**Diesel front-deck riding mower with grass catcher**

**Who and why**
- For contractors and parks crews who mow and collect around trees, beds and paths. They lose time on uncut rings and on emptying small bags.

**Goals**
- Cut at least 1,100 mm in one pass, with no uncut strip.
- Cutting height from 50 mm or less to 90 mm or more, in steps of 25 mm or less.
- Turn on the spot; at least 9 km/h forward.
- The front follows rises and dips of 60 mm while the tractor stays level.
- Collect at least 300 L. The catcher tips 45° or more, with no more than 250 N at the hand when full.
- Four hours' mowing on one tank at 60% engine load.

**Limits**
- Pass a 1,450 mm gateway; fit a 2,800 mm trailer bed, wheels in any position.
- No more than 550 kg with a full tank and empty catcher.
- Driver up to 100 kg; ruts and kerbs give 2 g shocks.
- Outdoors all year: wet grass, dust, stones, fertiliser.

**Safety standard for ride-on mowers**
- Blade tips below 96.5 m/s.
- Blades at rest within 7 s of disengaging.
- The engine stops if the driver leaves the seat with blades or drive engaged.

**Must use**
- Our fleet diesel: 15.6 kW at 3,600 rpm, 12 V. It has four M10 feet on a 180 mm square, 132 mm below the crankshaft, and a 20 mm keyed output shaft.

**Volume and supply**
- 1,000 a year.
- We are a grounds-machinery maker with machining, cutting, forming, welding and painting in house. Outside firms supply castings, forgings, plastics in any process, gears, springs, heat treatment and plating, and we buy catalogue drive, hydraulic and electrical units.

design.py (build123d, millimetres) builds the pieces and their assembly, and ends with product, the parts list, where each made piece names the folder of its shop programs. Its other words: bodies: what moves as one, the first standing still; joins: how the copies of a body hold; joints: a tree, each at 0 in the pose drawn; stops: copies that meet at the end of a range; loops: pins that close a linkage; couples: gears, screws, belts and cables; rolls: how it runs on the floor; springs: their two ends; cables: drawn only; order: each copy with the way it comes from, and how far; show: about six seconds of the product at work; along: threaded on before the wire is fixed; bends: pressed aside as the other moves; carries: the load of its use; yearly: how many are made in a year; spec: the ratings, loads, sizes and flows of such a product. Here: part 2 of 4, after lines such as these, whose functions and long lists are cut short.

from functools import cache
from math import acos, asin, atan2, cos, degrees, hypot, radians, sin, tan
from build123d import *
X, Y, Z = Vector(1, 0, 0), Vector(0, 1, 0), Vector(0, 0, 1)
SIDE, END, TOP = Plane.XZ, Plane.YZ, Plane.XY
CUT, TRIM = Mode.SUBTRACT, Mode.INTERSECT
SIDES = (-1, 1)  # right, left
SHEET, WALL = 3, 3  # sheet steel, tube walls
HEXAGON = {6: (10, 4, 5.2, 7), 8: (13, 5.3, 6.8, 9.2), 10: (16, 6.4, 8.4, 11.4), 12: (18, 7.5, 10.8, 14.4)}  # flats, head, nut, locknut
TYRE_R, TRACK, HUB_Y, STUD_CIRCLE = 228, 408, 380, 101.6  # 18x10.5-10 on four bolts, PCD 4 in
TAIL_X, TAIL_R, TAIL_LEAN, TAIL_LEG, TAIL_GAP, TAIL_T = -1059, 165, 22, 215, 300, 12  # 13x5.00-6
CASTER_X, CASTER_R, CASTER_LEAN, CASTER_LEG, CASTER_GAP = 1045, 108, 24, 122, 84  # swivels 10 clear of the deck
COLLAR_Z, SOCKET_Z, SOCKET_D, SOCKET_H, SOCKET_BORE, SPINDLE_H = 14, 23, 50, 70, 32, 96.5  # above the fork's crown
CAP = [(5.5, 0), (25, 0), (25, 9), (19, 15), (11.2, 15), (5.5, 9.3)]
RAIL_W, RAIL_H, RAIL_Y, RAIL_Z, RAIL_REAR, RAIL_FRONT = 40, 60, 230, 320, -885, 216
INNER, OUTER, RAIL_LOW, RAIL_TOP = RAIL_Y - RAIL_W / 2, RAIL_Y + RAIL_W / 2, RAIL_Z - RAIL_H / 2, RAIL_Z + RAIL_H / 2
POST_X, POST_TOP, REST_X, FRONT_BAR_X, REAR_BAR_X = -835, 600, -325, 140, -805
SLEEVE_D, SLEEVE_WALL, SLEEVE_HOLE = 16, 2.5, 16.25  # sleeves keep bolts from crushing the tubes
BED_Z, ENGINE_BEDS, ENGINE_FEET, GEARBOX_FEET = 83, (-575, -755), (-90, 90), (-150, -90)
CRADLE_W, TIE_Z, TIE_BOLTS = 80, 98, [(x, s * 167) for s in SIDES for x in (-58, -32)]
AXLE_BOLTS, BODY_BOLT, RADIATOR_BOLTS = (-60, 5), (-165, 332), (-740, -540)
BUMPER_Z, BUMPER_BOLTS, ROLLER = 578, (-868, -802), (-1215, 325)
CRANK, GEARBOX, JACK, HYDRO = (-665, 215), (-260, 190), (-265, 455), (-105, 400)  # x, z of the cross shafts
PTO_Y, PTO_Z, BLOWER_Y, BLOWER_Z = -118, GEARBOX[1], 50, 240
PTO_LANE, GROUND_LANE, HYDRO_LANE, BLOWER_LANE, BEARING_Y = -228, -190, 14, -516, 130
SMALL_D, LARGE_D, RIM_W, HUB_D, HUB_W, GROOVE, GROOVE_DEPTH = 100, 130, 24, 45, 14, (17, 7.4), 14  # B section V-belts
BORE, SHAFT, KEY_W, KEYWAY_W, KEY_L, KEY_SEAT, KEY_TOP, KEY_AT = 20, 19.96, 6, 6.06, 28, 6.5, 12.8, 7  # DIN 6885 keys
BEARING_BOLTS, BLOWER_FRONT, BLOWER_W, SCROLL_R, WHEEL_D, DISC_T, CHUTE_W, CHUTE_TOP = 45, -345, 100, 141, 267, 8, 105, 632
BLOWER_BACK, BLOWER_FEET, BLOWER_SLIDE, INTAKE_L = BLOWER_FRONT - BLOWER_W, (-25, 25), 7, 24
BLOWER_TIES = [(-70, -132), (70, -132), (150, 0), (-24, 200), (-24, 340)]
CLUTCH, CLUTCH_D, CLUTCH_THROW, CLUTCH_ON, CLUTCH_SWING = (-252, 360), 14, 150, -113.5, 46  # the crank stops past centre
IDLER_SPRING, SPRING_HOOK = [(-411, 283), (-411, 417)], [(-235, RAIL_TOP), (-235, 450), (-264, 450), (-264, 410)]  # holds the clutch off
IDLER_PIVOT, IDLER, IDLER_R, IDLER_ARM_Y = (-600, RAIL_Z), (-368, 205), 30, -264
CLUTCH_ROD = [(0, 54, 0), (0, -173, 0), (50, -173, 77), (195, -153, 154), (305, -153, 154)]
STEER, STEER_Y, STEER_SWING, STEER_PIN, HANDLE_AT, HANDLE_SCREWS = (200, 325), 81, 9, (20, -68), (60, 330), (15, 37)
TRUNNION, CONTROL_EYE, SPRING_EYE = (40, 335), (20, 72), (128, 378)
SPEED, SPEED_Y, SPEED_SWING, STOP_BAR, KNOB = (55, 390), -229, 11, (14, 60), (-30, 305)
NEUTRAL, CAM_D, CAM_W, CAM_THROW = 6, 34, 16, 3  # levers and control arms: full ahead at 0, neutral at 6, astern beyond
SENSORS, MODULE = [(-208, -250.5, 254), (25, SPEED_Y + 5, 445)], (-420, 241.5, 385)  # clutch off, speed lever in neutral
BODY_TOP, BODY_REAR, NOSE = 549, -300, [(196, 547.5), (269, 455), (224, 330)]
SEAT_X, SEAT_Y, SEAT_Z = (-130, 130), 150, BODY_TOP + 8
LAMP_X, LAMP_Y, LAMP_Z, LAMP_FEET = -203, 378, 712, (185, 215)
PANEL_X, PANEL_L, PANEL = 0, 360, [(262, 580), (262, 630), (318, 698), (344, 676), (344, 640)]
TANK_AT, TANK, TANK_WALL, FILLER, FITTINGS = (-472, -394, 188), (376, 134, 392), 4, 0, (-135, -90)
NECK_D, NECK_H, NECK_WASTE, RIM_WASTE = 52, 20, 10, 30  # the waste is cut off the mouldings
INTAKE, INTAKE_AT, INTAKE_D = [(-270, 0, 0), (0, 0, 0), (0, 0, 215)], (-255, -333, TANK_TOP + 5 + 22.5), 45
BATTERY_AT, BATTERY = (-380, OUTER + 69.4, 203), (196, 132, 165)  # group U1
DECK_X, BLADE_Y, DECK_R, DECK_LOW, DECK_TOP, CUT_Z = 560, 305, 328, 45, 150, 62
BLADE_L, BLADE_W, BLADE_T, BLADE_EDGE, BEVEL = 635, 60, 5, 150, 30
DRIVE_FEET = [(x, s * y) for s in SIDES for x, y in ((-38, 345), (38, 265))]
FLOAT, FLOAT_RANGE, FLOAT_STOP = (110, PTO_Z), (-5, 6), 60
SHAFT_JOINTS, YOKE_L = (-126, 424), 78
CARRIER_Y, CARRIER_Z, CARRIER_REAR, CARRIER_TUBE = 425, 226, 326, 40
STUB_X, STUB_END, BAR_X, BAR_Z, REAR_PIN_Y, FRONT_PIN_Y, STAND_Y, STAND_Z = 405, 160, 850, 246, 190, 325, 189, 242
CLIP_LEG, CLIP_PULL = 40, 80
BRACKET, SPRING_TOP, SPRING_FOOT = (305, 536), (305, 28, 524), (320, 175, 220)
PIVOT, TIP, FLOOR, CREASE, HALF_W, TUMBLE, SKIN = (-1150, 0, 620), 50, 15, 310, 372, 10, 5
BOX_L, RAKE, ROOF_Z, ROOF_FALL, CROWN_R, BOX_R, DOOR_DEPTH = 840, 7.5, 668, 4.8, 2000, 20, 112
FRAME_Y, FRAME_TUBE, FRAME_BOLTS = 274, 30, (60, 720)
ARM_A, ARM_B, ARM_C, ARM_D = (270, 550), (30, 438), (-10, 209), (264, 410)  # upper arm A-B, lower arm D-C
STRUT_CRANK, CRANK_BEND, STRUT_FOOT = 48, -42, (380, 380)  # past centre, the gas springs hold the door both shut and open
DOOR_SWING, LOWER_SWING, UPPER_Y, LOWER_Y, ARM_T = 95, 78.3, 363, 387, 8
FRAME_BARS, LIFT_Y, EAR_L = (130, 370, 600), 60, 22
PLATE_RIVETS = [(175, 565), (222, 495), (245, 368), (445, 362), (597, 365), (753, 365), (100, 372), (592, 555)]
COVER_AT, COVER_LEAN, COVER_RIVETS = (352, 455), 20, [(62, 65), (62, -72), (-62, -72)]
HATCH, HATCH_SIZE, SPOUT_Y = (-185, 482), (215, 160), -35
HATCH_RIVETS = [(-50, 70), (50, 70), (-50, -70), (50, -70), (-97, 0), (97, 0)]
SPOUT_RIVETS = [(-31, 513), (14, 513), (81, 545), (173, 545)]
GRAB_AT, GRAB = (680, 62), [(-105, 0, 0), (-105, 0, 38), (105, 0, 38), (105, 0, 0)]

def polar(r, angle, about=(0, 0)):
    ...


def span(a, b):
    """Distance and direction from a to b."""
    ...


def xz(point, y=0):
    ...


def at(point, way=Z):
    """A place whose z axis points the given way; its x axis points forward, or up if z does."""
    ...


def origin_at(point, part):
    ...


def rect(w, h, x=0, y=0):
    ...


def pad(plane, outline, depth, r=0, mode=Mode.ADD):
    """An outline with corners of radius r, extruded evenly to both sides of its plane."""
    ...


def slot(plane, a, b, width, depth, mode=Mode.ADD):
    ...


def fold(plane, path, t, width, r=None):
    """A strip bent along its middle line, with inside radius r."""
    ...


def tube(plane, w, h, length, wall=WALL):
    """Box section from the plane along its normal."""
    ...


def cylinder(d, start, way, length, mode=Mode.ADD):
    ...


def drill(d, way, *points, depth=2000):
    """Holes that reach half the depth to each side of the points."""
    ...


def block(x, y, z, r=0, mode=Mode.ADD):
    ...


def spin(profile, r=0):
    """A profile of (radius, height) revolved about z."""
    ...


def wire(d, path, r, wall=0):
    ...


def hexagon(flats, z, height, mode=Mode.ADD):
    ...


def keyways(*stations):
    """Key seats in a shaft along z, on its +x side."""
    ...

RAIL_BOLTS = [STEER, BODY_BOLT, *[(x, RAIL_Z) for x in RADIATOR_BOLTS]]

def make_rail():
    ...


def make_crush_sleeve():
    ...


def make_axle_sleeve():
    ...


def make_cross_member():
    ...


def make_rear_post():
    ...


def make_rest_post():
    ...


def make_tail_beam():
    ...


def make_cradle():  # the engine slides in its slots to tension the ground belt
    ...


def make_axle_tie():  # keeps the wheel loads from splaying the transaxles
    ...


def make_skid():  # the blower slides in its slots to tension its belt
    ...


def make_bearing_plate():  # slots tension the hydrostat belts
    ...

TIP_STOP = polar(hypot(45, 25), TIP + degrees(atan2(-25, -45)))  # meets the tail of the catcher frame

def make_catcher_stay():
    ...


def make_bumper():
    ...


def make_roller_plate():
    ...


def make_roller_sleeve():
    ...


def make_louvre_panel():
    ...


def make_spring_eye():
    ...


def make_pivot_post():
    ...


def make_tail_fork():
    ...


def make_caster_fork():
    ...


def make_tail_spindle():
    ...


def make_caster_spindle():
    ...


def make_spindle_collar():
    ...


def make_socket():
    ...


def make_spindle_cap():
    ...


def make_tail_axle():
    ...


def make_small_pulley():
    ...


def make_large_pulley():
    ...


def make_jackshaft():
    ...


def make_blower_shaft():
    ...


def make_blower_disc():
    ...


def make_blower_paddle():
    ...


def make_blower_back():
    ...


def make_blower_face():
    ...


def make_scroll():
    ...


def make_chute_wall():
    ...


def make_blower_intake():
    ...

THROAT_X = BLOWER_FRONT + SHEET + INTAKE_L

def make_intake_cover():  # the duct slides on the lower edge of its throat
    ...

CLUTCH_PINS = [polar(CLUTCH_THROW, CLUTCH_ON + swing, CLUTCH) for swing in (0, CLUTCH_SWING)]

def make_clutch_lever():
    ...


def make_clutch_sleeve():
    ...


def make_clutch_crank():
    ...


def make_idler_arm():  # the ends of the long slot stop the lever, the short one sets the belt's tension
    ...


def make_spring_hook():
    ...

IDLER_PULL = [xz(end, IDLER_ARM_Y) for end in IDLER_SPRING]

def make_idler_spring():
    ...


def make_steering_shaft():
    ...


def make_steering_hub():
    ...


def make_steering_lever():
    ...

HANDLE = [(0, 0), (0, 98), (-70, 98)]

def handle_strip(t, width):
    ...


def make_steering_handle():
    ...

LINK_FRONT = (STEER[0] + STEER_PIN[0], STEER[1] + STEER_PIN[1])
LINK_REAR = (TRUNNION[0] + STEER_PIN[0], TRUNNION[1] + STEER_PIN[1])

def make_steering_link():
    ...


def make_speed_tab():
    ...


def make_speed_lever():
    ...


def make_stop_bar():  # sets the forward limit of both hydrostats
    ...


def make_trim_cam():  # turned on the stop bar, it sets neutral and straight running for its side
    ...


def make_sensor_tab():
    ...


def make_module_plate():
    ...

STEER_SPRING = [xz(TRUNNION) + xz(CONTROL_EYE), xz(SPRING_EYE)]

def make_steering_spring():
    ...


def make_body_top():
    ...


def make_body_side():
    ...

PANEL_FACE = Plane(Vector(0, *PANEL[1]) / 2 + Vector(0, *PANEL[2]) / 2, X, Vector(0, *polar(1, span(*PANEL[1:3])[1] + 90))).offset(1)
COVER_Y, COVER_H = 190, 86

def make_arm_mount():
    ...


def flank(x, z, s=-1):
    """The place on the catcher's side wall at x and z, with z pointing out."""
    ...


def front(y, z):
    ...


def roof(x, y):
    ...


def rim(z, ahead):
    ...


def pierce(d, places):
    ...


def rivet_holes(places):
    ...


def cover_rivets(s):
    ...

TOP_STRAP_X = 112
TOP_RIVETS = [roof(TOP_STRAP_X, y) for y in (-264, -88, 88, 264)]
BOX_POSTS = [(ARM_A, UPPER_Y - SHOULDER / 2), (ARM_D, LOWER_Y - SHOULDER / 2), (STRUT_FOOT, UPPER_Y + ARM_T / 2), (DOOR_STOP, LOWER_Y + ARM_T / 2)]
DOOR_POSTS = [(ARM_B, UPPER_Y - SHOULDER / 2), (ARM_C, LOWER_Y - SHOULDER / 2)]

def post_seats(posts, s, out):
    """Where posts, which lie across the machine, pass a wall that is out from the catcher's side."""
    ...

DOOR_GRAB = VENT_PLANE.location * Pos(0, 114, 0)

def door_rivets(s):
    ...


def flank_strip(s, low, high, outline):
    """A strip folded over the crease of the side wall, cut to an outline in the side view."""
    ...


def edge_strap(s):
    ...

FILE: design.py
def make_right_strap():
    return edge_strap(-1)


def make_left_strap():
    return edge_strap(1)


def door_plate(s):
    with BuildPart() as p:
        flank_strip(s, 158, 485, [rim(140, -48), rim(140, -4), rim(500, -4), rim(500, -48), rim(CREASE, -66)])
        rivet_holes(door_rivets(s))
        pierce(21, post_seats(DOOR_POSTS, s, SHEET / 2))
    return p.part

def make_right_door_plate():
    return door_plate(-1)


def make_left_door_plate():
    return door_plate(1)


def make_top_strap():
    r, half = CROWN_R + SHEET / 2, degrees(asin(285 / CROWN_R))
    with BuildPart() as p:
        with BuildSketch(END):
            with BuildLine():
                CenterArc((0, -CROWN_R), r, 90 - half, 2 * half)
            trace(line_width=SHEET)
        extrude(amount=22, both=True)
        here = roof(TOP_STRAP_X, 0).inverse()
        for y in range(-220, 221, 44):
            if abs(y) != 88:
                pad(Plane(here * roof(TOP_STRAP_X, y)), rect(20, 26), 20, mode=CUT)
        rivet_holes([here * place for place in TOP_RIVETS])
    return p.part


LINING_Z, LINING_T = 350, 5
LINING = SKIN + 0.7 + LINING_T / 2  # clear of the moulding's rough inside


def make_pivot_plate():  # inside the box
    here = flank(0, LINING_Z).inverse()
    with BuildPart() as p:
        pad(TOP.offset(-LINING), [(82, 0), (768, 0), (768, 32), (610, 32), (610, 225), (575, 225), (575, 32), (470, 32), (420, 235), (160, 235), (160, 45), (82, 45)], LINING_T, 6)
        rivet_holes([here * place for place in cover_rivets(-1) + [flank(*spot) for spot in PLATE_RIVETS]])
        pierce(21, [here * place for place in post_seats(BOX_POSTS, -1, -LINING)])
    return origin_at((0, 0, -LINING), p.part)


def strut_cover(s):
    with BuildPart() as p:
        fold(SIDE, [(-76, 1.5), (-36, 1.5), (-36, 58), (36, 58), (36, 1.5), (76, 1.5)], SHEET, 400)
        block((-99, 99), (s * 98, -s * 85), (-1, 70), mode=TRIM)
        block((-99, -27), (s * 52, -s * 99), (-1, 70), mode=CUT)
        block((30, 99), (s * 52, -s * 46), (-1, 14), mode=CUT)
        drill(5.2, Z, *[(x, -s * y, 0) for x, y in COVER_RIVETS])
    return p.part


def make_right_strut_cover():
    return strut_cover(-1)


def make_left_strut_cover():
    return strut_cover(1)


def door_arm(rear, pivot, crank=0):
    length = span(rear, pivot)[0]
    with BuildPart() as p:
        slot(SIDE, (-length, 0), (crank, 0), 26, ARM_T)
        if crank:
            slot(SIDE, (0, 0), polar(crank, CRANK_BEND), 26, ARM_T)
            drill(8, Y, xz(polar(crank, CRANK_BEND)))
        drill(10.3, Y, (-length, 0, 0), (0, 0, 0))
    return p.part


def make_upper_arm():
    return door_arm(ARM_B, ARM_A, STRUT_CRANK)


def make_lower_arm():
    return door_arm(ARM_C, ARM_D)


def make_grab_plate():
    with BuildPart() as p:
        pad(TOP.offset(SHEET / 2), rect(245, 40), SHEET, 4)
        drill(5.2, Z, (-82, 0, 0), (82, 0, 0))
    return p.part


def make_grab_handle():
    with BuildPart() as p:
        wire(10, GRAB, 15)
    return p.part


def make_hatch():
    with BuildPart() as p:
        pad(TOP.offset(SHEET / 2), rect(*HATCH_SIZE), SHEET, 18)
        drill(5.2, Z, *HATCH_RIVETS)
    return p.part


SPOUT_AT = front(SPOUT_Y, 40) * Pos(0, 0, -SKIN - SHEET)


def make_spout():
    with BuildPart() as p:
        tube(Plane((0, 0, -70), X, Y), 120, 140, 400, 2)
    return p.part


def make_spout_hood():
    with BuildPart() as p:
        fold(END, [(360, -3.5), (425, -3.5), (490, -70), (490, -230)], SHEET, 108, 20)
    return p.part


def make_spout_plate():
    with BuildPart() as p:
        pad(TOP.offset(SHEET / 2), [(-38, 120), (70, 120), (70, 440), (228, 490), (228, 524), (-38, 524)], SHEET, 8)
        rivet_holes([SPOUT_AT.inverse() * front(*spot) for spot in SPOUT_RIVETS])
    return p.part


FRAME_FRONT = REST_X - PIVOT[0]


def make_frame_side():
    with BuildPart() as p:
        tube(END.offset(-62), FRAME_TUBE, FRAME_TUBE, FRAME_FRONT + FRAME_TUBE / 2 + 62, 2)
        drill(SLEEVE_HOLE, Y, (0, 0, 0))
        drill(9, Z, *[(x, 0, 0) for x in FRAME_BOLTS])
    return p.part


LIFT_SPRING = [Vector(REAR_BAR_X - RAIL_W / 2 - EAR_L, LIFT_Y, 413), Vector(PIVOT) + (FRAME_BARS[0] + FRAME_TUBE / 2 + EAR_L, LIFT_Y, 0)]


def make_strut_ear():
    with BuildPart() as p:
        pad(SIDE, [(-12, -8), (-8, -12), (EAR_L, -11), (EAR_L, 11), (-8, 12), (-12, 8)], ARM_T)
        drill(8, Y, (0, 0, 0))
    return p.part


def make_heat_shield():  # between the muffler and the plastic floor
    with BuildPart() as p:
        block((FRAME_BARS[1] - 8, FRAME_BARS[2] + 8), (-200, 200), (-1.5, 0))
    return p.part


def make_frame_bar():
    half = FRAME_Y - FRAME_TUBE / 2
    with BuildPart() as p:
        tube(SIDE.offset(-half), FRAME_TUBE, FRAME_TUBE, 2 * half, 2)
    return p.part



@cache
def make_bolt(d, length):
    with BuildPart() as p:
        hexagon(HEXAGON[d][0], 0, HEXAGON[d][1])
        cylinder(d, (0, 0, 0), -Z, length)
    return p.part


@cache
def make_locknut(d):
    flats, _, nut, height = HEXAGON[d]
    with BuildPart() as p:
        hexagon(flats, 0, nut)
        cylinder(0.9 * flats, (0, 0, 0), Z, height)
        drill(d, Z, (0, 0, 0))
    return p.part


@cache
def turned(*profile, r=0):
    with BuildPart() as p:
        spin(profile, r)
    return p.part


def make_button_screw():
    return turned((0, -12), (3, -12), (3, 0), (5.25, 0), (4.75, 1.3), (2.2, 3.3), (0, 3.3))


def make_cap_screw():
    return turned((0, -30), (5, -30), (5, -6.2), (11.2, 0), (0, 0))


def make_set_screw():
    return turned((0, -12), (4, -12), (4, 0), (0, 0))


def make_rivet(grip):
    return turned((0, -grip - 3), (3, -grip - 2), (4.4, -grip), (2.5, -grip), (2.5, 0), (4.4, 0), (3, 2), (0, 3))


@cache
def make_shoulder_screw(d, shoulder, thread):
    with BuildPart() as p:
        cylinder(1.6 * d, (0, 0, 0), Z, 0.45 * d)
        cylinder(d - 0.03, (0, 0, 0), -Z, shoulder)
        cylinder(thread, (0, 0, -shoulder), -Z, thread)
        hexagon(d / 2, 0.15 * d, d, CUT)
    return p.part


def make_washer(outer, bore, t):
    return turned((bore / 2, 0), (outer / 2, 0), (outer / 2, t), (bore / 2, t))


def make_bush():
    return turned((12.55, -20), (SOCKET_BORE / 2 + 0.02, -20), (SOCKET_BORE / 2 + 0.02, 0), (20, 0), (20, 3), (12.55, 3))


@cache
def make_key():
    with BuildPart() as p:
        slot(END.offset(KEY_SEAT + KEY_W / 2), (0, KEY_AT - (KEY_L - KEY_W) / 2), (0, KEY_AT + (KEY_L - KEY_W) / 2), KEY_W, KEY_W)
    return p.part


def make_hitch_pin():
    with BuildPart() as p:
        wire(4, [(0, -CLIP_LEG, 0), (0, 24, 0), (0, 42, 22), (0, 58, 22), (0, 68, 0.5), (7, 48, 0), (7, 16, 0), (13, 0, 0), (7, -16, 0), (12, -28, 0)], 7)
    return p.part


def make_buffer():
    with BuildPart() as p:
        spin([(0, 0), (19, 0), (16, 20), (0, 20)], 2)
        pad(TOP.offset(-8), rect(35, 35), 16, 3.5)
    return p.part


def make_tread():
    with BuildPart() as p:
        pad(TOP.offset(0.5), rect(52, 130), 1, 3)
        with BuildSketch(TOP.offset(1)), HexLocations(5.2, 5, 11):
            RegularPolygon(4, 6)
        extrude(amount=0.8)
    return p.part


def belt(*wheels):
    """B section, anticlockwise round wheels (centre, diameter); a negative diameter runs on its back."""
    wheels = [(centre, d / 2 - 5) for centre, d in wheels]
    pairs = list(zip(wheels, wheels[1:] + wheels[:1]))
    leave = [span(a, b)[1] - degrees(acos((ra - rb) / span(a, b)[0])) for (a, ra), (b, rb) in pairs]
    with BuildPart() as p:
        with BuildLine() as path:
            for ((a, ra), (b, rb)), come, go in zip(pairs, leave, leave[1:] + leave[:1]):
                wrap = (go - come) % 360 - (360 if rb < 0 else 0)
                Line(polar(ra, come, a), polar(rb, come, b))
                ThreePointArc(*[polar(rb, come + k * wrap / 2, b) for k in range(3)])
        start, out = polar(wheels[0][1], leave[0], wheels[0][0]), polar(1, leave[0])
        with BuildSketch(Plane(start, out, polar(1, leave[0] + 90))):
            Polygon((-5, -5.05), (5, -8.48), (5, 8.48), (-5, 5.05), align=None)
        sweep(path=path.wire())
    return p.part


def make_pto_belt():
    return belt((CRANK, SMALL_D), (GEARBOX, LARGE_D), (IDLER, -2 * IDLER_R))


def make_ground_belt():
    return belt((CRANK, SMALL_D), (JACK, LARGE_D))


def make_hydro_belt():
    return belt((JACK, LARGE_D), (HYDRO, SMALL_D))


def make_blower_belt():
    return belt(((PTO_Y, PTO_Z), LARGE_D), ((BLOWER_Y, BLOWER_Z), SMALL_D))


def make_idler_wheel():
    return turned((12.1, -12), (IDLER_R, -12), (IDLER_R, 12), (12.1, 12), (12.1, 6.1), (18.1, 6.1), (18.1, -6.1), (12.1, -6.1))


def make_idler_race():
    reach = PTO_LANE - IDLER_ARM_Y - 3
    return turned((5.1, -reach), (12, -reach), (12, -6), (18, -6), (18, 6), (12, 6), (12, 14), (5.1, 14))


def make_bearing_housing(length):
    with BuildPart() as p:
        slot(TOP.offset(7), (-BEARING_BOLTS, 0), (BEARING_BOLTS, 0), 24, 14)
        cylinder(60, (0, 0, 0), Z, length - 12)
        drill(30.2, Z, (0, 0, 0))
        cylinder(40.2, (0, 0, 5.9), Z, length - 21.8, CUT)
        drill(10, Z, (-BEARING_BOLTS, 0, 0), (BEARING_BOLTS, 0, 0))
    return p.part


def make_bearing_ring(length):
    with BuildPart() as p:
        spin([(BORE / 2, 2), (15, 2), (15, 6), (20, 6), (20, length - 16), (15, length - 16), (15, length - 11.5), (19, length - 11.5), (19, length), (BORE / 2, length)])
        cylinder(8, (0, 0, length - 6), Y, 30, CUT)
    return p.part


# ---- Bought wheels

def tyre(r, half, seat, shoulder):
    with BuildPart() as p:
        with BuildSketch(SIDE):
            with BuildLine():
                side = Spline((seat, 0.8 * half), ((seat + r) / 2, half), (r - shoulder, 0.82 * half), (r, 0), tangents=((0.5, 1), (0, -1)))
                mirror(side, Plane.XZ)
                Line((seat, 0.8 * half), (seat, -0.8 * half))
            make_face()
        revolve(axis=Axis.Z)
    return p.part

def make_drive_tyre():
    pitch, crown = 12, TYRE_R - 6
    with BuildPart() as p:
        spin([(127, -104), (142, -104), (160, -128), (196, -128), (crown - 5, -92), (crown, -35), (crown, 35), (crown - 5, 92), (196, 128), (160, 128), (142, 104), (127, 104)])
        lugs = []
        for row in range(-3, 4):
            with BuildSketch(END.offset(crown - 12)) as lug:
                Polygon((-17, -13), (0, -9), (17, -13), (17, 9), (0, 13), (-17, 9), align=None)
            lugs.append(Rot(0, 0, row * pitch / 2) * Pos(-0.45 * row * row, 0, 28 * row) * extrude(lug.sketch, 17.4, mode=Mode.PRIVATE))
        for s in SIDES:
            with BuildSketch(SIDE) as lug:
                Polygon((205, s * 101), (crown - 4, s * 101), (208, s * 121), (192, s * 129.5), (172, s * 129.5), (172, s * 120), align=None)
            lugs += [Rot(0, 0, a) * extrude(lug.sketch, 7, both=True, mode=Mode.PRIVATE) for a in (0, pitch / 2)]
        add([Rot(0, 0, a) * lug for a in range(0, 360, pitch) for lug in lugs])
    return p.part


STUDS = [polar(STUD_CIRCLE / 2, a) for a in range(20, 360, 90)]


def make_drive_rim():
    z = HUB_Y - TRACK
    with BuildPart() as p:
        spin([(31, z), (75, z), (88, z + 10), (107, z + 10), (107, -70), (123, -85), (123, -108), (141, -108), (141, -104), (127, -104), (127, -82), (111, -67),
              (111, 47), (127, 65), (127, 104), (141, 104), (141, 112), (136, 112), (134, 108), (123, 108), (123, 67), (107, 49), (107, z + 15), (86, z + 15), (73, z + 5), (31, z + 5)])
        drill(13, Z, *STUDS)
    return p.part


def small_rim(seat, half, hub, bore):
    right = [(bore / 2, hub), (18, hub), (18, 14), (36, 12), (42, 3), (seat - 12, 3), (seat - 3, half - 10), (seat - 3, half + 3), (seat + 7, half + 6), (seat + 7, half + 4), (seat, half), (seat, 8)]
    return turned(*right, *[(r, -z) for r, z in right[::-1]])


def make_tail_tyre():
    return tyre(TAIL_R, 63, 76, 20)


def make_tail_rim():
    return small_rim(76, 50.4, TAIL_GAP / 4 - 0.5, 20.2)


def make_caster_tyre():
    return tyre(CASTER_R, 38, 56, 12)


def make_caster_rim():
    return small_rim(56, 30.4, CASTER_GAP / 2 - 0.5, 12.2)


# ---- Bought drive units

def make_transaxle(s):
    axle = (0, TYRE_R)
    with BuildPart() as p:
        slot(SIDE.offset(-s * 167), axle, HYDRO, 140, 54)
        cylinder(180, xz(axle, s * 140), s * Y, 54)
        cylinder(70, xz(axle, s * 190), s * Y, HUB_Y - 206)
        block((-80, 25), (s * 190, s * OUTER), (TYRE_R + 20, RAIL_LOW))
        block((-70, -20), (s * 140, s * 194), (TIE_Z, TYRE_R))
        drill(10, Z, *[(x, y, TIE_Z) for x, y in TIE_BOLTS], depth=50)
        cylinder(110, xz(HYDRO, s * 46), s * Y, 100)
        for y in range(52, 130, 14):
            cylinder(150, xz(HYDRO, s * y), s * Y, 5)
        cylinder(55, xz(HYDRO, s * 100), Z, 125)
        slot(SIDE.offset(-s * 125), (-40, 360), TRUNNION, 40, 34)
        cylinder(30, xz(TRUNNION, s * (STEER_Y + 4.5)), s * Y, 30)
        for d, point, y, length in ((40.2, axle, HUB_Y - 113, 110), (20.2, HYDRO, 40, 50), (14.2, TRUNNION, 80, 40)):
            cylinder(d, xz(point, s * y), s * Y, length, CUT)
        drill(10, Z, *[(x, s * RAIL_Y, RAIL_LOW) for x in AXLE_BOLTS], depth=52)
    return origin_at((0, 0, TYRE_R), p.part)


def make_axle_hub():
    with BuildPart() as p:
        spin([(0, -112), (20, -112), (20, -15), (68, -15), (68, 0), (30.5, 0), (30.5, 10), (0, 10)])
        hexagon(30, 10, 14)
        cylinder(18, (0, 0, 24), Z, 6)
        drill(12, Z, *STUDS)
    return p.part


def stub_shaft(start, end, *keys):
    with BuildPart() as p:
        cylinder(SHAFT, (0, 0, start), Z, end - start)
        keyways(*keys)
    return p.part


def make_hydro_shaft():
    return stub_shaft(2, 89.5, HYDRO_LANE + KEY_AT)


def make_control_arm(s):
    with BuildPart() as p:
        slot(SIDE, (0, 0), STEER_PIN, 24, 8)
        slot(SIDE, (0, 0), (0, 135), 24, 8)
        cylinder(14, (0, 0, 0), s * Y, 38.5)
        drill(8, Y, xz(STEER_PIN))
        slot(SIDE, (0, 80), CONTROL_EYE, 9, 8)
        drill(4.8, Y, xz(CONTROL_EYE))
    return p.part


def make_engine():
    with BuildPart() as p:
        block((-108, 108), (-112, 130), (BED_Z - CRANK[1], -60), 8)
        block((-85, 85), (-125, 150), (-70, 190), 15)
        block((-62, 70), (-112, 140), (180, 275), 10)
        block((-40, 55), (-100, 130), (265, 325), 22)
        cylinder(216, (0, -150, 0), Y, 32)
        cylinder(75, (65, -130, 125), Y, 170)  # starter
        cylinder(100, (-58, 70, 200), Y, 100)  # alternator
        cylinder(90, (-68, -90, 320), Y, 250)  # muffler
        cylinder(32, (-68, 120, 320), xz(polar(1, 200)), 190)  # tailpipe
        cylinder(100, (-95, -180, 305), X, 190)  # air cleaner
        cylinder(45, (20, -180, 290), Y, 90)
        cylinder(20.2, (0, -151, 0), Y, 61, CUT)
        drill(10, Z, *[(x - CRANK[0], y, BED_Z - CRANK[1]) for x in ENGINE_BEDS for y in ENGINE_FEET], depth=44)
    return p.part


def make_crankshaft():
    return stub_shaft(PTO_LANE - 12, -90.5, PTO_LANE + KEY_AT, GROUND_LANE + KEY_AT)


def make_radiator():
    with BuildPart() as p:
        block((-125, 125), (0, 55), (-45, 260), 6)
        cylinder(225, (0, 50, 110), Y, 28)
        cylinder(85, (0, 70, 110), Y, 40)
        cylinder(40, (0, 28, 255), Z, 18)
        drill(10, Y, (-100, 0, 0), (100, 0, 0), depth=40)
    return p.part


def make_pto_gearbox():
    with BuildPart() as p:
        block((-50, 50), (-42, 42), (-50, 50), 10)
        block((-28, 28), (-45, 42), (BED_Z - PTO_Z, -40))
        cylinder(45, (0, 0, 0), -Y, 82)
        drill(22.2, X, (0, 0, 0))
        cylinder(20.2, (0, -20, 0), -Y, 70, CUT)
        drill(10, Z, *[(0, y - PTO_Y, BED_Z - PTO_Z) for y in GEARBOX_FEET], depth=44)
    return p.part


def make_blade_brake():
    with BuildPart() as p:
        cylinder(105, (0, 0, 0), Z, 60)
    return p.part


def make_gearbox_input():
    return stub_shaft(PTO_LANE - 12, PTO_Y - 20.5, PTO_LANE + KEY_AT)


def make_gearbox_output():
    key = GEARBOX[0] - BLOWER_LANE + KEY_AT
    with BuildPart() as p:
        add(stub_shaft(0, key + 19, key))
        cylinder(22, (0, 0, -52), Z, 104)
        for z in (-54.5, 50.5):
            cylinder(30, (0, 0, z), Z, 4)
        hexagon(20, -100, 48)
    return p.part


def make_shaft_yoke():
    with BuildPart() as p:
        Sphere(16)
        spin([(0, 0), (9, 0), (9, 24), (17, 32), (17, YOKE_L), (0, YOKE_L)])
        hexagon(20.1, YOKE_L - 44, 44, CUT)
    return p.part


def make_half_shaft(d, length, bore=0):
    with BuildPart() as p:
        spin([(0, -8), (21, -8), (21, 22), (d / 2, 34), (d / 2, length), (0, length)])
        Sphere(16.2, mode=CUT)
        if bore:
            cylinder(bore, (0, 0, 60), Z, length, CUT)
    return p.part


def make_deck_drive():
    z = PTO_Z - DECK_TOP
    with BuildPart() as p:
        block((-55, 32), (PTO_Y - 50, PTO_Y + 50), (0, 72), 10)
        cylinder(45, (0, -BLADE_Y, z), Y, 2 * BLADE_Y)
        for s in SIDES:
            block((-52, 52), (s * (BLADE_Y - 60), s * (BLADE_Y + 75)), (0, 50), 5)
            cylinder(56, (0, s * BLADE_Y, 40), Z, 30)
            cylinder(22, (0, s * COVER_Y, z), Z, COVER_H - 2 - z)
        drill(35.2, Z, (0, -BLADE_Y, 0), (0, BLADE_Y, 0), depth=81)
        cylinder(22.2, (-60, PTO_Y, z), X, 50, CUT)
        drill(10, Z, *DRIVE_FEET, depth=50)
        drill(8, Z, *[(0, s * COVER_Y, COVER_H - 2) for s in SIDES], depth=36)
    return p.part


def make_deck_input():
    with BuildPart() as p:
        cylinder(22, (0, 0, 0), Z, 47.5)
        hexagon(20, -42, 42)
    return p.part


def make_blade_spindle():
    with BuildPart() as p:
        spin([(0, BLADE_T), (25, BLADE_T), (25, 15), (17.5, 20), (17.5, DECK_TOP - CUT_Z + 40), (0, DECK_TOP - CUT_Z + 40)])
        pad(TOP.offset(BLADE_T / 2 + 0.25), rect(26, 20), BLADE_T - 0.5, 3)
        drill(12, Z, (0, 0, 0), depth=64)
    return p.part


# ---- Bought seat and fittings

def padding(rows):
    """Upholstery lofted through rows (plane, half width, thickness in the middle, thickness of the bolsters)."""
    sections = []
    for plane, w, middle, bolster in rows:
        half = [(0.6 * w, 0), (0.93 * w, 0.12 * bolster), (w, 0.55 * bolster), (0.85 * w, bolster), (0.5 * w, middle + 0.15 * (bolster - middle))]
        with BuildSketch(plane) as s:
            with BuildLine():
                Spline((0, 0), *half, (0, middle), *[(-y, z) for y, z in half[::-1]], periodic=True)
            make_face()
        sections.append(s.sketch.face())
    loft(sections)


def make_seat_base():
    with BuildPart() as p:
        pad(TOP.offset(19), rect(352, 380), 38, 35)
        block((172, 200), (-58, 58), (40, 62), 6)  # weight adjuster
        block((150, 188), (-50, 50), (30, 50))
        drill(8, Z, *[(x, s * SEAT_Y, 0) for x in SEAT_X for s in SIDES], depth=40)
    return p.part


def make_seat_cushion():
    rows = [(-255, 170, 95, 110), (-200, 205, 100, 150), (-100, 210, 96, 135), (0, 208, 104, 122), (100, 215, 116, 118), (158, 210, 118, 105), (188, 175, 100, 85)]
    with BuildPart() as p:
        padding([(Plane((x, 0, 34), Y, X), *sizes) for x, *sizes in rows])
        for y in (-60, -20, 20, 60):  # pleats
            cylinder(9, (-110, y, 130), Vector(250, 0.7 * y, 21), 255, CUT)
        add(make_seat_base(), mode=CUT)
    return p.part


BACK_PLANE = Plane((-256, 0, 110), -Y, xz(polar(1, 97)))


def make_seat_back():
    rows = [(0, 165, 70, 80), (80, 200, 78, 115), (170, 215, 78, 135), (255, 208, 72, 112), (330, 182, 68, 82), (388, 140, 62, 66), (418, 80, 45, 44)]
    with BuildPart() as p:
        padding([(BACK_PLANE.offset(z), *sizes) for z, *sizes in rows])
        for y in (-54, -18, 18, 54):  # pleats
            cylinder(9, BACK_PLANE.from_local_coords((y, 80, 70)), BACK_PLANE.from_local_coords((1.7 * y, 76, 290)) - BACK_PLANE.from_local_coords((y, 80, 70)), 225, CUT)
        for s in SIDES:
            cylinder(40, (-198, s * 170, 295), s * Y, 44)
        add(make_seat_cushion(), mode=CUT)
    return p.part


def make_armrest():
    with BuildPart() as p:
        pad(SIDE, [(0, -28), (125, -32), (165, -52), (207, -52), (211, 8), (165, 30), (0, 36)], 58, 16)
        fillet(p.edges().filter_by(Axis.Y, reverse=True), 11)
        cylinder(28, (85, 0, -36), X, 60)  # height screw
    return p.part


def make_lamp():
    with BuildPart() as p:
        for x, w, h in ((-22, 60, 40), (10, 108, 70), (70, 122, 84)):
            with BuildSketch(Plane((x, 0, 58), Y, X)):
                RectangleRounded(w, h, 16)
        loft()
        fold(END, [(-57, 70), (-57, 1.5), (57, 1.5), (57, 70)], 3, 26)
        cylinder(16, (0, -63, 58), Y, 126)
        cylinder(20, (0, 0, 0), Z, 16)
        drill(8, Z, (0, 0, 0), depth=28)
    return p.part


def make_lamp_lens():
    with BuildPart() as p:
        pad(Plane((73, 0, 58), Y, X), rect(110, 72), 6, 14)
    return p.part


def make_precleaner():
    with BuildPart() as p:
        spin([(INTAKE_D / 2, -35), (28, -35), (28, -22), (31, -22), (31, -10), (28, -10), (28, 0), (66, 0), (70, 6), (70, 34), (73, 36), (73, 42), (70, 44),
              (69, 70), (60, 80), (32, 80), (30, 77), (0, 77), (0, 72), (62, 68), (62, 8), (INTAKE_D / 2, 8)])
        with BuildSketch(TOP.offset(8)), PolarLocations(69, 2, -60):
            Circle(6)
        extrude(amount=60)
    return p.part


def make_fuel_cap():
    with BuildPart() as p:
        spin([(0, 0), (NECK_D / 2 - 0.04, 0), (NECK_D / 2 - 0.04, -17), (34, -17), (34, 4), (28, 9), (0, 11)])
        with BuildSketch(TOP.offset(-15)), PolarLocations(33, 10):
            Circle(4.5)
        extrude(amount=18)
    return p.part


def make_tank_bushing():
    return turned((4, -8), (5.8, -8), (6.8, -4.4), (6.2, -4.4), (6.2, 0), (9.5, 0), (9.5, 2.5), (4, 2.5))


def make_fuel_fitting(depth):
    return turned((2.5, -depth), (4.2, -depth), (4.2, 2.5), (8, 2.5), (8, 7), (3.5, 7), (3.5, 18), (2.5, 18))


def make_battery():
    length, width, height = BATTERY
    with BuildPart() as p:
        block((-length / 2, length / 2), (-width / 2, width / 2), (0, height), 5)
        for s in SIDES:
            cylinder(16, (s * 70, 40, height), Z, 18)
    return p.part


def make_panel_part(d, head, height, behind):
    return turned((0, -behind), (d / 2, -behind), (d / 2, 0), (head / 2, 0), (head / 2, 0.7 * height), (0.4 * head, height), (0, height))


def make_module():
    with BuildPart() as p:
        block((-35, 35), (0, -36), (-28, 21), 3)
        block((-56, 56), (0, -SHEET), (-10, 10))
        drill(6.6, Y, (-47, 0, 0), (47, 0, 0))
    return p.part


def make_panel_nut(d):
    with BuildPart() as p:
        hexagon(d + 5, 0, 5)
        drill(d, Z, (0, 0, 0))
    return p.part


def make_clutch_grip():
    with BuildPart() as p:
        spin([(0, 0), (6.8, 0), (6.8, -100), (15, -100), (15, -95), (12, -93), (14.5, -48), (12, -3), (15, -1), (15, 5), (0, 6)])
        for z in range(-84, -8, 8):
            add(Pos(0, 0, z) * make_washer(30, 24, 3))
    return p.part


def make_steering_grip():
    with BuildPart() as p:
        fold(END, [(0, 54), HANDLE[1], (-73, HANDLE[1][1])], 10, 26, 5)
        add(handle_strip(3.7, 19.4), mode=CUT)
    return p.part


def make_knob():
    with BuildPart() as p:
        spin([(0, 4), (14, 4), (25, 26), (17, 48), (0, 48)], 9)
        pad(TOP, rect(13.4, 5.6), 44, mode=CUT)
    return p.part


def make_gas_spring(length, d, body):
    with BuildPart() as p:
        for z in (0, length):
            cylinder(18, (0, -ARM_T / 2, z), Y, ARM_T)
        cylinder(7.5, (0, 0, 0), Z, length)
        cylinder(d, (0, 0, 24), Z, body)
        drill(10.2, Y, (0, 0, 0), (0, 0, length))
    return p.part


# ---- Places

def both(x, y, z):
    return [Pos(x, s * y, z) for s in SIDES]


def outward(point, y, frame=Location()):
    """On both sides at x and z, facing out; a negative y faces in."""
    return [frame * at(xz(point, s * abs(y)), s * y * Y) for s in SIDES]


def crown(x, y, wheel_r, leg, lean):
    return Pos(x, y, wheel_r + leg * cos(radians(lean)))


def trailing(x, wheel_r, leg, lean):
    return x - leg * sin(radians(lean)), wheel_r


CROWNS = [crown(TAIL_X, 0, TAIL_R, TAIL_LEG, TAIL_LEAN), *[crown(CASTER_X, s * CARRIER_Y, CASTER_R, CASTER_LEG, CASTER_LEAN) for s in SIDES]]
TAIL_AXLE, CASTER_AXLE = trailing(TAIL_X, TAIL_R, TAIL_LEG, TAIL_LEAN), trailing(CASTER_X, CASTER_R, CASTER_LEG, CASTER_LEAN)
BEAM_Z = CROWNS[0].position.Z + SOCKET_Z + SOCKET_H / 2
SMALL_PULLEYS = [at(xz(CRANK, GROUND_LANE), Y), at(xz(CRANK, PTO_LANE), Y), at((BLOWER_LANE, BLOWER_Y, BLOWER_Z), -X), *outward(HYDRO, HYDRO_LANE)]
LARGE_PULLEYS = [at(xz(GEARBOX, PTO_LANE), Y), at((BLOWER_LANE, PTO_Y, PTO_Z), -X), at(xz(JACK, GROUND_LANE), Y), *outward(JACK, HYDRO_LANE)]
BLOWER, BLOWER_BEARING = Pos(BLOWER_BACK, BLOWER_Y, BLOWER_Z), Plane((BLOWER_BACK - 5, BLOWER_Y, BLOWER_Z), Y, -X).location
DECK, CATCHER, TANK_PLACE = Pos(DECK_X, 0, 0), Pos(PIVOT), Pos(TANK_AT)
BLADES = [Pos(DECK_X, -BLADE_Y, CUT_Z), Pos(DECK_X, BLADE_Y, CUT_Z) * Rot(0, 0, 90)]
CLIPS = [(1, Y), (2, -Y), (3, X), (4, X)]  # the way that each is pulled
HANGERS = [Plane(a.position, way.cross(Z), Z).location for a, (_, way) in zip(both(STUB_X, REAR_PIN_Y, DECK_TOP) + both(BAR_X, FRONT_PIN_Y, DECK_TOP), CLIPS)]
HANDLES = [Pos(STEER[0] + HANDLE_AT[0], s * (STEER_Y - 6), STEER[1] + HANDLE_AT[1]) * Rot(0, 0, 90 - 90 * s) for s in SIDES]
LAMPS = both(LAMP_X, LAMP_Y, LAMP_Z)
ON_PANEL = Pos(PANEL_X, 0, 0) * PANEL_FACE.location
GRABS = [CATCHER * place for place in (flank(*GRAB_AT, -1), flank(*GRAB_AT, 1), DOOR_GRAB)]
CAMS = [at(xz(SPEED) + xz(STOP_BAR, s * STEER_Y) + Z * CAM_THROW, Y) for s in SIDES]
NEUTRAL_STOP = Pos(SPEED[0] - 28 / cos(radians(SPEED_SWING)) - (BODY_TOP + 2 - SPEED[1]) * tan(radians(SPEED_SWING)) - 12, SPEED_Y, BODY_TOP)
SENSOR_TABS = [at((x, -INNER, z), Y) * Rot(0, 0, 180 * k) for k, (x, _, z) in enumerate(SENSORS)]
LATCH = (BRACKET[0] - 32, BRACKET[1] + 22)
FLIP = Rot(180, 0, 0)


def aimed(point, toward, y):
    """On the catcher at point, with -x toward the other point."""
    return [CATCHER * Pos(xz(point, s * y)) * Rot(0, -span(toward, point)[1], 0) for s in SIDES]


def between(a, b):
    return at(a, Vector(b) - Vector(a))


def hooked(a, b):
    """A tension spring whose hooks pass through plates that run fore and aft."""
    return Plane(a, (b - a).cross(X), b - a).location


def anchor(a, b):
    """The plate at end a of such a spring, with y toward its other end."""
    return Plane(a, X, X.cross(b - a)).location


if __name__ == "__main__":
    assembly = Compound(children=[
        *[a * make_rail() for a in both(0, RAIL_Y, RAIL_Z)],  # Rail
        *[a * make_crush_sleeve() for a in [outward(point, INNER)[k] for k in (0, 1) for point in RAIL_BOLTS + [(x, BUMPER_Z) for x in BUMPER_BOLTS]]
          + [at((BAR_X - CARRIER_TUBE / 2, s * STAND_Y, STAND_Z), X) for s in SIDES]],  # Crush sleeve
        *[a * make_axle_sleeve() for x in AXLE_BOLTS for a in both(x, RAIL_Y, RAIL_LOW)],  # Axle sleeve
        *[a * make_cross_member() for a in (Pos(FRONT_BAR_X, 0, RAIL_Z), Pos(JACK[0], 0, RAIL_Z) * Rot(0, 90, 0), Pos(REAR_BAR_X, 0, BEAM_Z))],  # Cross member
        *[a * make_rear_post() for a in both(POST_X, RAIL_Y, RAIL_TOP)],  # Rear post
        *[a * make_rest_post() for a in both(REST_X, RAIL_Y, RAIL_TOP)],  # Rest post
        *[a * make_buffer() for a in both(REST_X, RAIL_Y, PIVOT[2] - FRAME_TUBE / 2 - 20)],  # Buffer
        Pos(TAIL_X, 0, BEAM_Z) * make_tail_beam(),  # Tail beam-1
        *[Pos(x, 0, BED_Z) * make_cradle() for x in (*ENGINE_BEDS, GEARBOX[0])],  # Cradle
        Pos(BLOWER_BACK, BLOWER_Y, BED_Z) * make_skid(),  # Skid-1
        *[a * make_bearing_plate() for a in both(JACK[0], BEARING_Y - 3, JACK[1])],  # Bearing plate
        *[a * make_catcher_stay() for a in both(PIVOT[0], OUTER + 4, PIVOT[2])],  # Catcher stay

        *[a * make_arm_mount() for a in both(FLOAT[0], OUTER - 6, FLOAT[1])],  # Arm mount
        *[a * make_spring_eye() for a in both(SPRING_EYE[0], STEER_Y, SPRING_EYE[1])],  # Spring eye
        *[a * make_pivot_post() for a in [at(xz(IDLER_PIVOT, IDLER_ARM_Y + 63.5), -Y), *outward(TIP_STOP, OUTER - 18, CATCHER)]
          + [outward(point, face - 60, CATCHER)[k] for posts in (BOX_POSTS, DOOR_POSTS) for k in (0, 1) for point, face in posts]],  # Pivot post
        Pos(POST_X + 167.5, 8.5 - OUTER, 510) * make_louvre_panel(),  # Louvre panel-1
        Pos(POST_X, 0, BUMPER_Z) * make_bumper(),  # Bumper-1
        *[a * make_bolt(10, 60) for x in BUMPER_BOLTS for a in outward((x, BUMPER_Z), OUTER + 6)],  # Bumper bolt
        *[a * make_locknut(10) for x in BUMPER_BOLTS for a in outward((x, BUMPER_Z), -INNER)],  # Bumper nut
        *[a * make_roller_plate() for a in both(*ROLLER, BUMPER_Z - 22)],  # Roller plate
        *[a * turned((8.2, 0), (63.5, 0), (63.5, -32), (8.2, -32), r=3) for a in both(*ROLLER, BUMPER_Z - 28.5)],  # Roller
        *[a * make_roller_sleeve() for a in both(*ROLLER, BUMPER_Z - 61)],  # Roller sleeve
        *[a * FLIP * make_washer(44, 13.5, 4) for a in both(*ROLLER, BUMPER_Z - 61)],  # Roller washer
        *[a * FLIP * make_bolt(12, 60) for a in both(*ROLLER, BUMPER_Z - 65)],  # Roller bolt
        *[a * make_locknut(12) for a in both(*ROLLER, BUMPER_Z - 22)],  # Roller nut

        *[a * Pos(0, 0, SOCKET_Z) * make_socket() for a in CROWNS],  # Socket
        *[a * b * make_bush() for a in CROWNS for b in (Pos(0, 0, SOCKET_Z) * FLIP, Pos(0, 0, SOCKET_Z + SOCKET_H))],  # Bush
        *[a * Pos(0, 0, COLLAR_Z) * make_spindle_collar() for a in CROWNS],  # Spindle collar
        *[a * Pos(0, 0, SPINDLE_H) * make_spindle_cap() for a in CROWNS],  # Spindle cap
        *[a * Pos(0, 0, SPINDLE_H + CAP[3][1]) * make_cap_screw() for a in CROWNS],  # Cap screw
        CROWNS[0] * make_tail_spindle(),  # Tail spindle-1
        CROWNS[0] * Rot(0, TAIL_LEAN, 0) * make_tail_fork(),  # Tail fork-1
        at(xz(TAIL_AXLE, -TAIL_GAP / 2), Y) * make_tail_axle(),  # Tail axle-1
        *[a * make_bolt(10, 30) for a in outward(TAIL_AXLE, TAIL_GAP / 2 + TAIL_T)],  # Tail bolt
        *[a * make_tail_tyre() for a in outward(TAIL_AXLE, TAIL_GAP / 4)],  # Tail tyre
        *[a * make_tail_rim() for a in outward(TAIL_AXLE, TAIL_GAP / 4)],  # Tail rim
        *[a * make_caster_spindle() for a in CROWNS[1:]],  # Caster spindle
        *[a * Rot(0, CASTER_LEAN, 0) * make_caster_fork() for a in CROWNS[1:]],  # Caster fork
        *[a * make_caster_tyre() for a in outward(CASTER_AXLE, CARRIER_Y)],  # Caster tyre
        *[a * make_caster_rim() for a in outward(CASTER_AXLE, CARRIER_Y)],  # Caster rim
        *[at(xz(CASTER_AXLE, s * CARRIER_Y - CASTER_GAP / 2 - 6), -Y) * make_bolt(12, 110) for s in SIDES],  # Caster bolt
        *[at(xz(CASTER_AXLE, s * CARRIER_Y + CASTER_GAP / 2 + 6), Y) * make_locknut(12) for s in SIDES],  # Caster nut

        Pos(0, 0, TYRE_R) * make_transaxle(-1),  # Right transaxle-1
        Pos(0, 0, TYRE_R) * make_transaxle(1),  # Left transaxle-1
        *[a * make_axle_hub() for a in outward((0, TYRE_R), HUB_Y)],  # Axle hub
        *[at(xz(HYDRO), s * Y) * make_hydro_shaft() for s in SIDES],  # Hydro shaft
        Pos(xz(TRUNNION, -STEER_Y)) * make_control_arm(-1),  # Right control arm-1
        Pos(xz(TRUNNION, STEER_Y)) * make_control_arm(1),  # Left control arm-1
        *[a * make_bolt(10, 80) for x in AXLE_BOLTS for a in both(x, RAIL_Y, RAIL_TOP)],  # Axle bolt
        Pos(0, 0, TIE_Z) * make_axle_tie(),  # Axle tie-1
        *[at((x, y, TIE_Z - 8), -Z) * make_bolt(10, 30) for x, y in TIE_BOLTS],  # Axle tie bolt
        *[a * tyre for tyre in [make_drive_tyre()] for a in outward((0, TYRE_R), TRACK)],  # Drive tyre
        *[a * make_drive_rim() for a in outward((0, TYRE_R), TRACK)],  # Drive rim
        *[a * Pos(*stud, 5) * make_bolt(12, 20) for a in outward((0, TYRE_R), HUB_Y) for stud in STUDS],  # Lug bolt
        Pos(xz(CRANK)) * make_engine(),  # Engine-1
        at(xz(CRANK), Y) * make_crankshaft(),  # Crankshaft-1
        *[at((x, y, BED_Z - 8), -Z) * make_bolt(10, 25) for x, y in [(x, y) for x in ENGINE_BEDS for y in ENGINE_FEET] + [(GEARBOX[0], y) for y in GEARBOX_FEET]],  # Bed bolt
        Pos(sum(RADIATOR_BOLTS) / 2, OUTER, RAIL_Z) * make_radiator(),  # Radiator-1
        *[at((x, INNER, RAIL_Z), -Y) * make_bolt(10, 55) for x in RADIATOR_BOLTS],  # Radiator bolt
        Pos(xz(GEARBOX, PTO_Y)) * make_pto_gearbox(),  # PTO gearbox-1
        at(xz(GEARBOX, PTO_Y + 42), Y) * make_blade_brake(),  # Blade brake-1
        at(xz(GEARBOX), Y) * make_gearbox_input(),  # Gearbox input-1
        at(xz(GEARBOX, PTO_Y), -X) * make_gearbox_output(),  # Gearbox output-1
        at(xz(JACK), Y) * make_jackshaft(),  # Jackshaft-1
        *[a * make_bearing_housing(33) for a in outward(JACK, BEARING_Y)],  # Flange bearing
        *[a * make_bearing_ring(33) for a in outward(JACK, BEARING_Y)],  # Flange bearing ring
        *[a * Pos(s * BEARING_BOLTS, 0, -6 + (a is BLOWER_BEARING)) * FLIP * make_bolt(10, 20) for a in (*outward(JACK, BEARING_Y), BLOWER_BEARING) for s in SIDES],  # Bearing bolt
        *[a * at((0, SHAFT / 2 + 12, z), Y) * make_set_screw() for a, z in [*zip(outward(JACK, BEARING_Y), (27, 27)), (BLOWER_BEARING, 47)]],  # Collar screw
        *[a * make_small_pulley() for a in SMALL_PULLEYS],  # Small pulley
        *[a * make_large_pulley() for a in LARGE_PULLEYS],  # Large pulley
        *[a * make_key() for a in SMALL_PULLEYS + LARGE_PULLEYS],  # Key
        *[a * at((-SHAFT / 2 - 12, 0, (RIM_W + HUB_W) / 2), -X) * make_set_screw() for a in SMALL_PULLEYS + LARGE_PULLEYS],  # Set screw
        SIDE.offset(-PTO_LANE).location * make_pto_belt(),  # PTO belt-1
        SIDE.offset(-GROUND_LANE).location * make_ground_belt(),  # Ground belt-1
        *[SIDE.offset(-s * HYDRO_LANE).location * make_hydro_belt() for s in SIDES],  # Hydro belt
        END.offset(BLOWER_LANE).location * make_blower_belt(),  # Blower belt-1

        BLOWER * make_blower_back(),  # Blower back-1
        BLOWER * make_scroll(),  # Scroll-1
        BLOWER * Pos(0, CHUTE_W - SCROLL_R, SCROLL_R - 4) * make_chute_wall(),  # Chute wall-1
        BLOWER * Pos(BLOWER_W, 0, 0) * make_blower_face(),  # Blower face-1
        BLOWER * at((BLOWER_W + SHEET, 0, 0), X) * make_blower_intake(),  # Blower intake-1
        Pos(THROAT_X, BLOWER_Y, BLOWER_Z) * make_intake_cover(),  # Intake cover-1
        BLOWER * at((0, 0, 0), -X) * make_blower_shaft(),  # Blower shaft-1
        BLOWER * at((8, 0, 0), X) * make_blower_disc(),  # Blower disc-1
        *[BLOWER * at((8 + DISC_T, 0, 0), X) * Rot(0, 0, a) * make_blower_paddle() for a in range(0, 360, 60)],  # Blower paddle
        BLOWER_BEARING * make_bearing_housing(53),  # Blower bearing-1
        BLOWER_BEARING * make_bearing_ring(53),  # Blower bearing ring-1
        *[BLOWER * at((BLOWER_W + SHEET, y, z), X) * make_bolt(6, 120) for y, z in BLOWER_TIES],  # Tie bolt
        *[BLOWER * at((-5, y, z), -X) * make_locknut(6) for y, z in BLOWER_TIES],  # Tie nut
        *[at((BLOWER_BACK - 40, BLOWER_Y + y, BED_Z - 8), -Z) * make_bolt(8, 25) for y in BLOWER_FEET],  # Skid bolt
        *[Pos(BLOWER_BACK - 40, BLOWER_Y + y, BED_Z + 5) * make_locknut(8) for y in BLOWER_FEET],  # Skid nut

        at(xz(CLUTCH, -OUTER - 1.5), Y) * make_clutch_sleeve(),  # Clutch sleeve-1
        Pos(xz(CLUTCH, -OUTER - 2)) * make_clutch_lever(),  # Clutch lever-1
        Pos(xz(CLUTCH, -OUTER - 6.5)) * make_clutch_crank(),  # Clutch crank-1
        Pos(xz(CLUTCH, -OUTER - 2)) * at(CLUTCH_ROD[-1], X) * make_clutch_grip(),  # Clutch grip-1
        Pos(xz(CLUTCH, -OUTER - 8 + CLUTCH_ROD[0][1])) * at((-12, 0, 0), X) * turned((0, 0), (2.01, 0), (2.01, 24), (0, 24)),  # Lever pin-1
        Pos(xz(IDLER_PIVOT, IDLER_ARM_Y)) * make_idler_arm(),  # Idler arm-1
        Pos(IDLER_SPRING[1][0], 0, 0) * make_spring_hook(),  # Spring hook-1
        hooked(*IDLER_PULL) * make_idler_spring(),  # Idler spring-1
        at(xz(IDLER, PTO_LANE), Y) * make_idler_wheel(),  # Idler wheel-1
        at(xz(IDLER, PTO_LANE), Y) * make_idler_race(),  # Idler race-1
        at(xz(IDLER, PTO_LANE + 14), Y) * make_bolt(10, 65),  # Idler bolt-1
        at(xz(IDLER, IDLER_ARM_Y - 3), -Y) * make_locknut(10),  # Idler nut-1
        at(xz(STEER, -INNER), Y) * make_steering_shaft(),  # Steering shaft-1
        *[a * make_steering_hub() for a in outward(STEER, 0.5)],  # Steering hub
        *[a * make_steering_lever() for a in both(STEER[0], STEER_Y, STEER[1])],  # Steering lever
        *[a * make_steering_handle() for a in HANDLES],  # Steering handle
        *[a * make_steering_grip() for a in HANDLES],  # Steering grip
        *[a * at((0, -2, z), -Y) * make_button_screw() for a in HANDLES for z in HANDLE_SCREWS],  # Handle screw
        *[a * make_steering_link() for a in both(LINK_FRONT[0], STEER_Y + 7.5, LINK_FRONT[1])],  # Steering link
        *[Pos(0, s * STEER_Y, 0) * hooked(*STEER_SPRING) * make_steering_spring() for s in SIDES],  # Steering spring
        *[a * make_shoulder_screw(10, 7, 8) for a in [at(xz(point, IDLER_ARM_Y - 3.5), -Y) for point in (IDLER_PIVOT, CLUTCH_PINS[0])]
          + outward(LINK_FRONT, STEER_Y + 11) + outward(LINK_REAR, STEER_Y + 11)],  # Link screw
        Pos(xz(SPEED, SPEED_Y + 8)) * make_speed_tab(),  # Speed tab-1
        Pos(xz(SPEED, SPEED_Y)) * make_speed_lever(),  # Speed lever-1
        Pos(xz(SPEED, SPEED_Y - 3)) * at(xz(STOP_BAR), Y) * make_stop_bar(),  # Stop bar-1
        Pos(xz(SPEED, SPEED_Y) + xz(KNOB)) * make_knob(),  # Knob-1
        *[at(xz(SPEED, SPEED_Y + s * 3), s * Y) * make_washer(38, 10.3, 2) for s in SIDES],  # Friction washer
        at(xz(SPEED, SPEED_Y - 5), -Y) * make_washer(38, 10.5, 3),  # Backing washer-1
        at(xz(SPEED, SPEED_Y - 8), -Y) * make_bolt(10, 35),  # Speed bolt-1
        at(xz(SPEED, SPEED_Y + 11), Y) * make_washer(20, 10.2, 2.4),  # Spring washer-1
        at(xz(SPEED, SPEED_Y + 13.4), Y) * make_locknut(10),  # Speed nut-1
        *[a * make_trim_cam() for a in CAMS],  # Trim cam
        *[a * at((0, -CAM_D / 2, 0), -Y) * make_set_screw() for a in CAMS],  # Cam screw
        *[NEUTRAL_STOP * Pos(0, 0, z) * make_washer(24, 8.4, 2) for z in (0, -SHEET - 2)],  # Stop washer
        NEUTRAL_STOP * Pos(0, 0, 2) * make_bolt(8, 20),  # Stop bolt-1
        NEUTRAL_STOP * Pos(0, 0, -SHEET - 2) * FLIP * make_locknut(8),  # Stop nut-1
        *[a * make_sensor_tab() for a in SENSOR_TABS],  # Sensor tab
        *[at(point, Y) * turned((0, 0), (6, 0), (6, 60), (0, 60)) for point in SENSORS],  # Sensor
        *[a * Pos(0, 0, z) * make_panel_nut(12) for z in (-5, SHEET) for a in SENSOR_TABS],  # Sensor nut
        Pos(MODULE) * make_module_plate(),  # Module plate-1
        Pos(MODULE) * make_module(),  # Interlock module-1
        *[Pos(MODULE) * at((s * 47, SHEET, 0), Y) * make_bolt(6, 16) for s in SIDES],  # Module bolt
        *[Pos(MODULE) * at((s * 47, -SHEET, 0), -Y) * make_locknut(6) for s in SIDES],  # Module nut

        Pos(0, 0, BODY_TOP) * make_body_top(),  # Body top-1
        *[a * make_body_side() for a in both(0, OUTER + SHEET / 2, BODY_TOP)],  # Body side
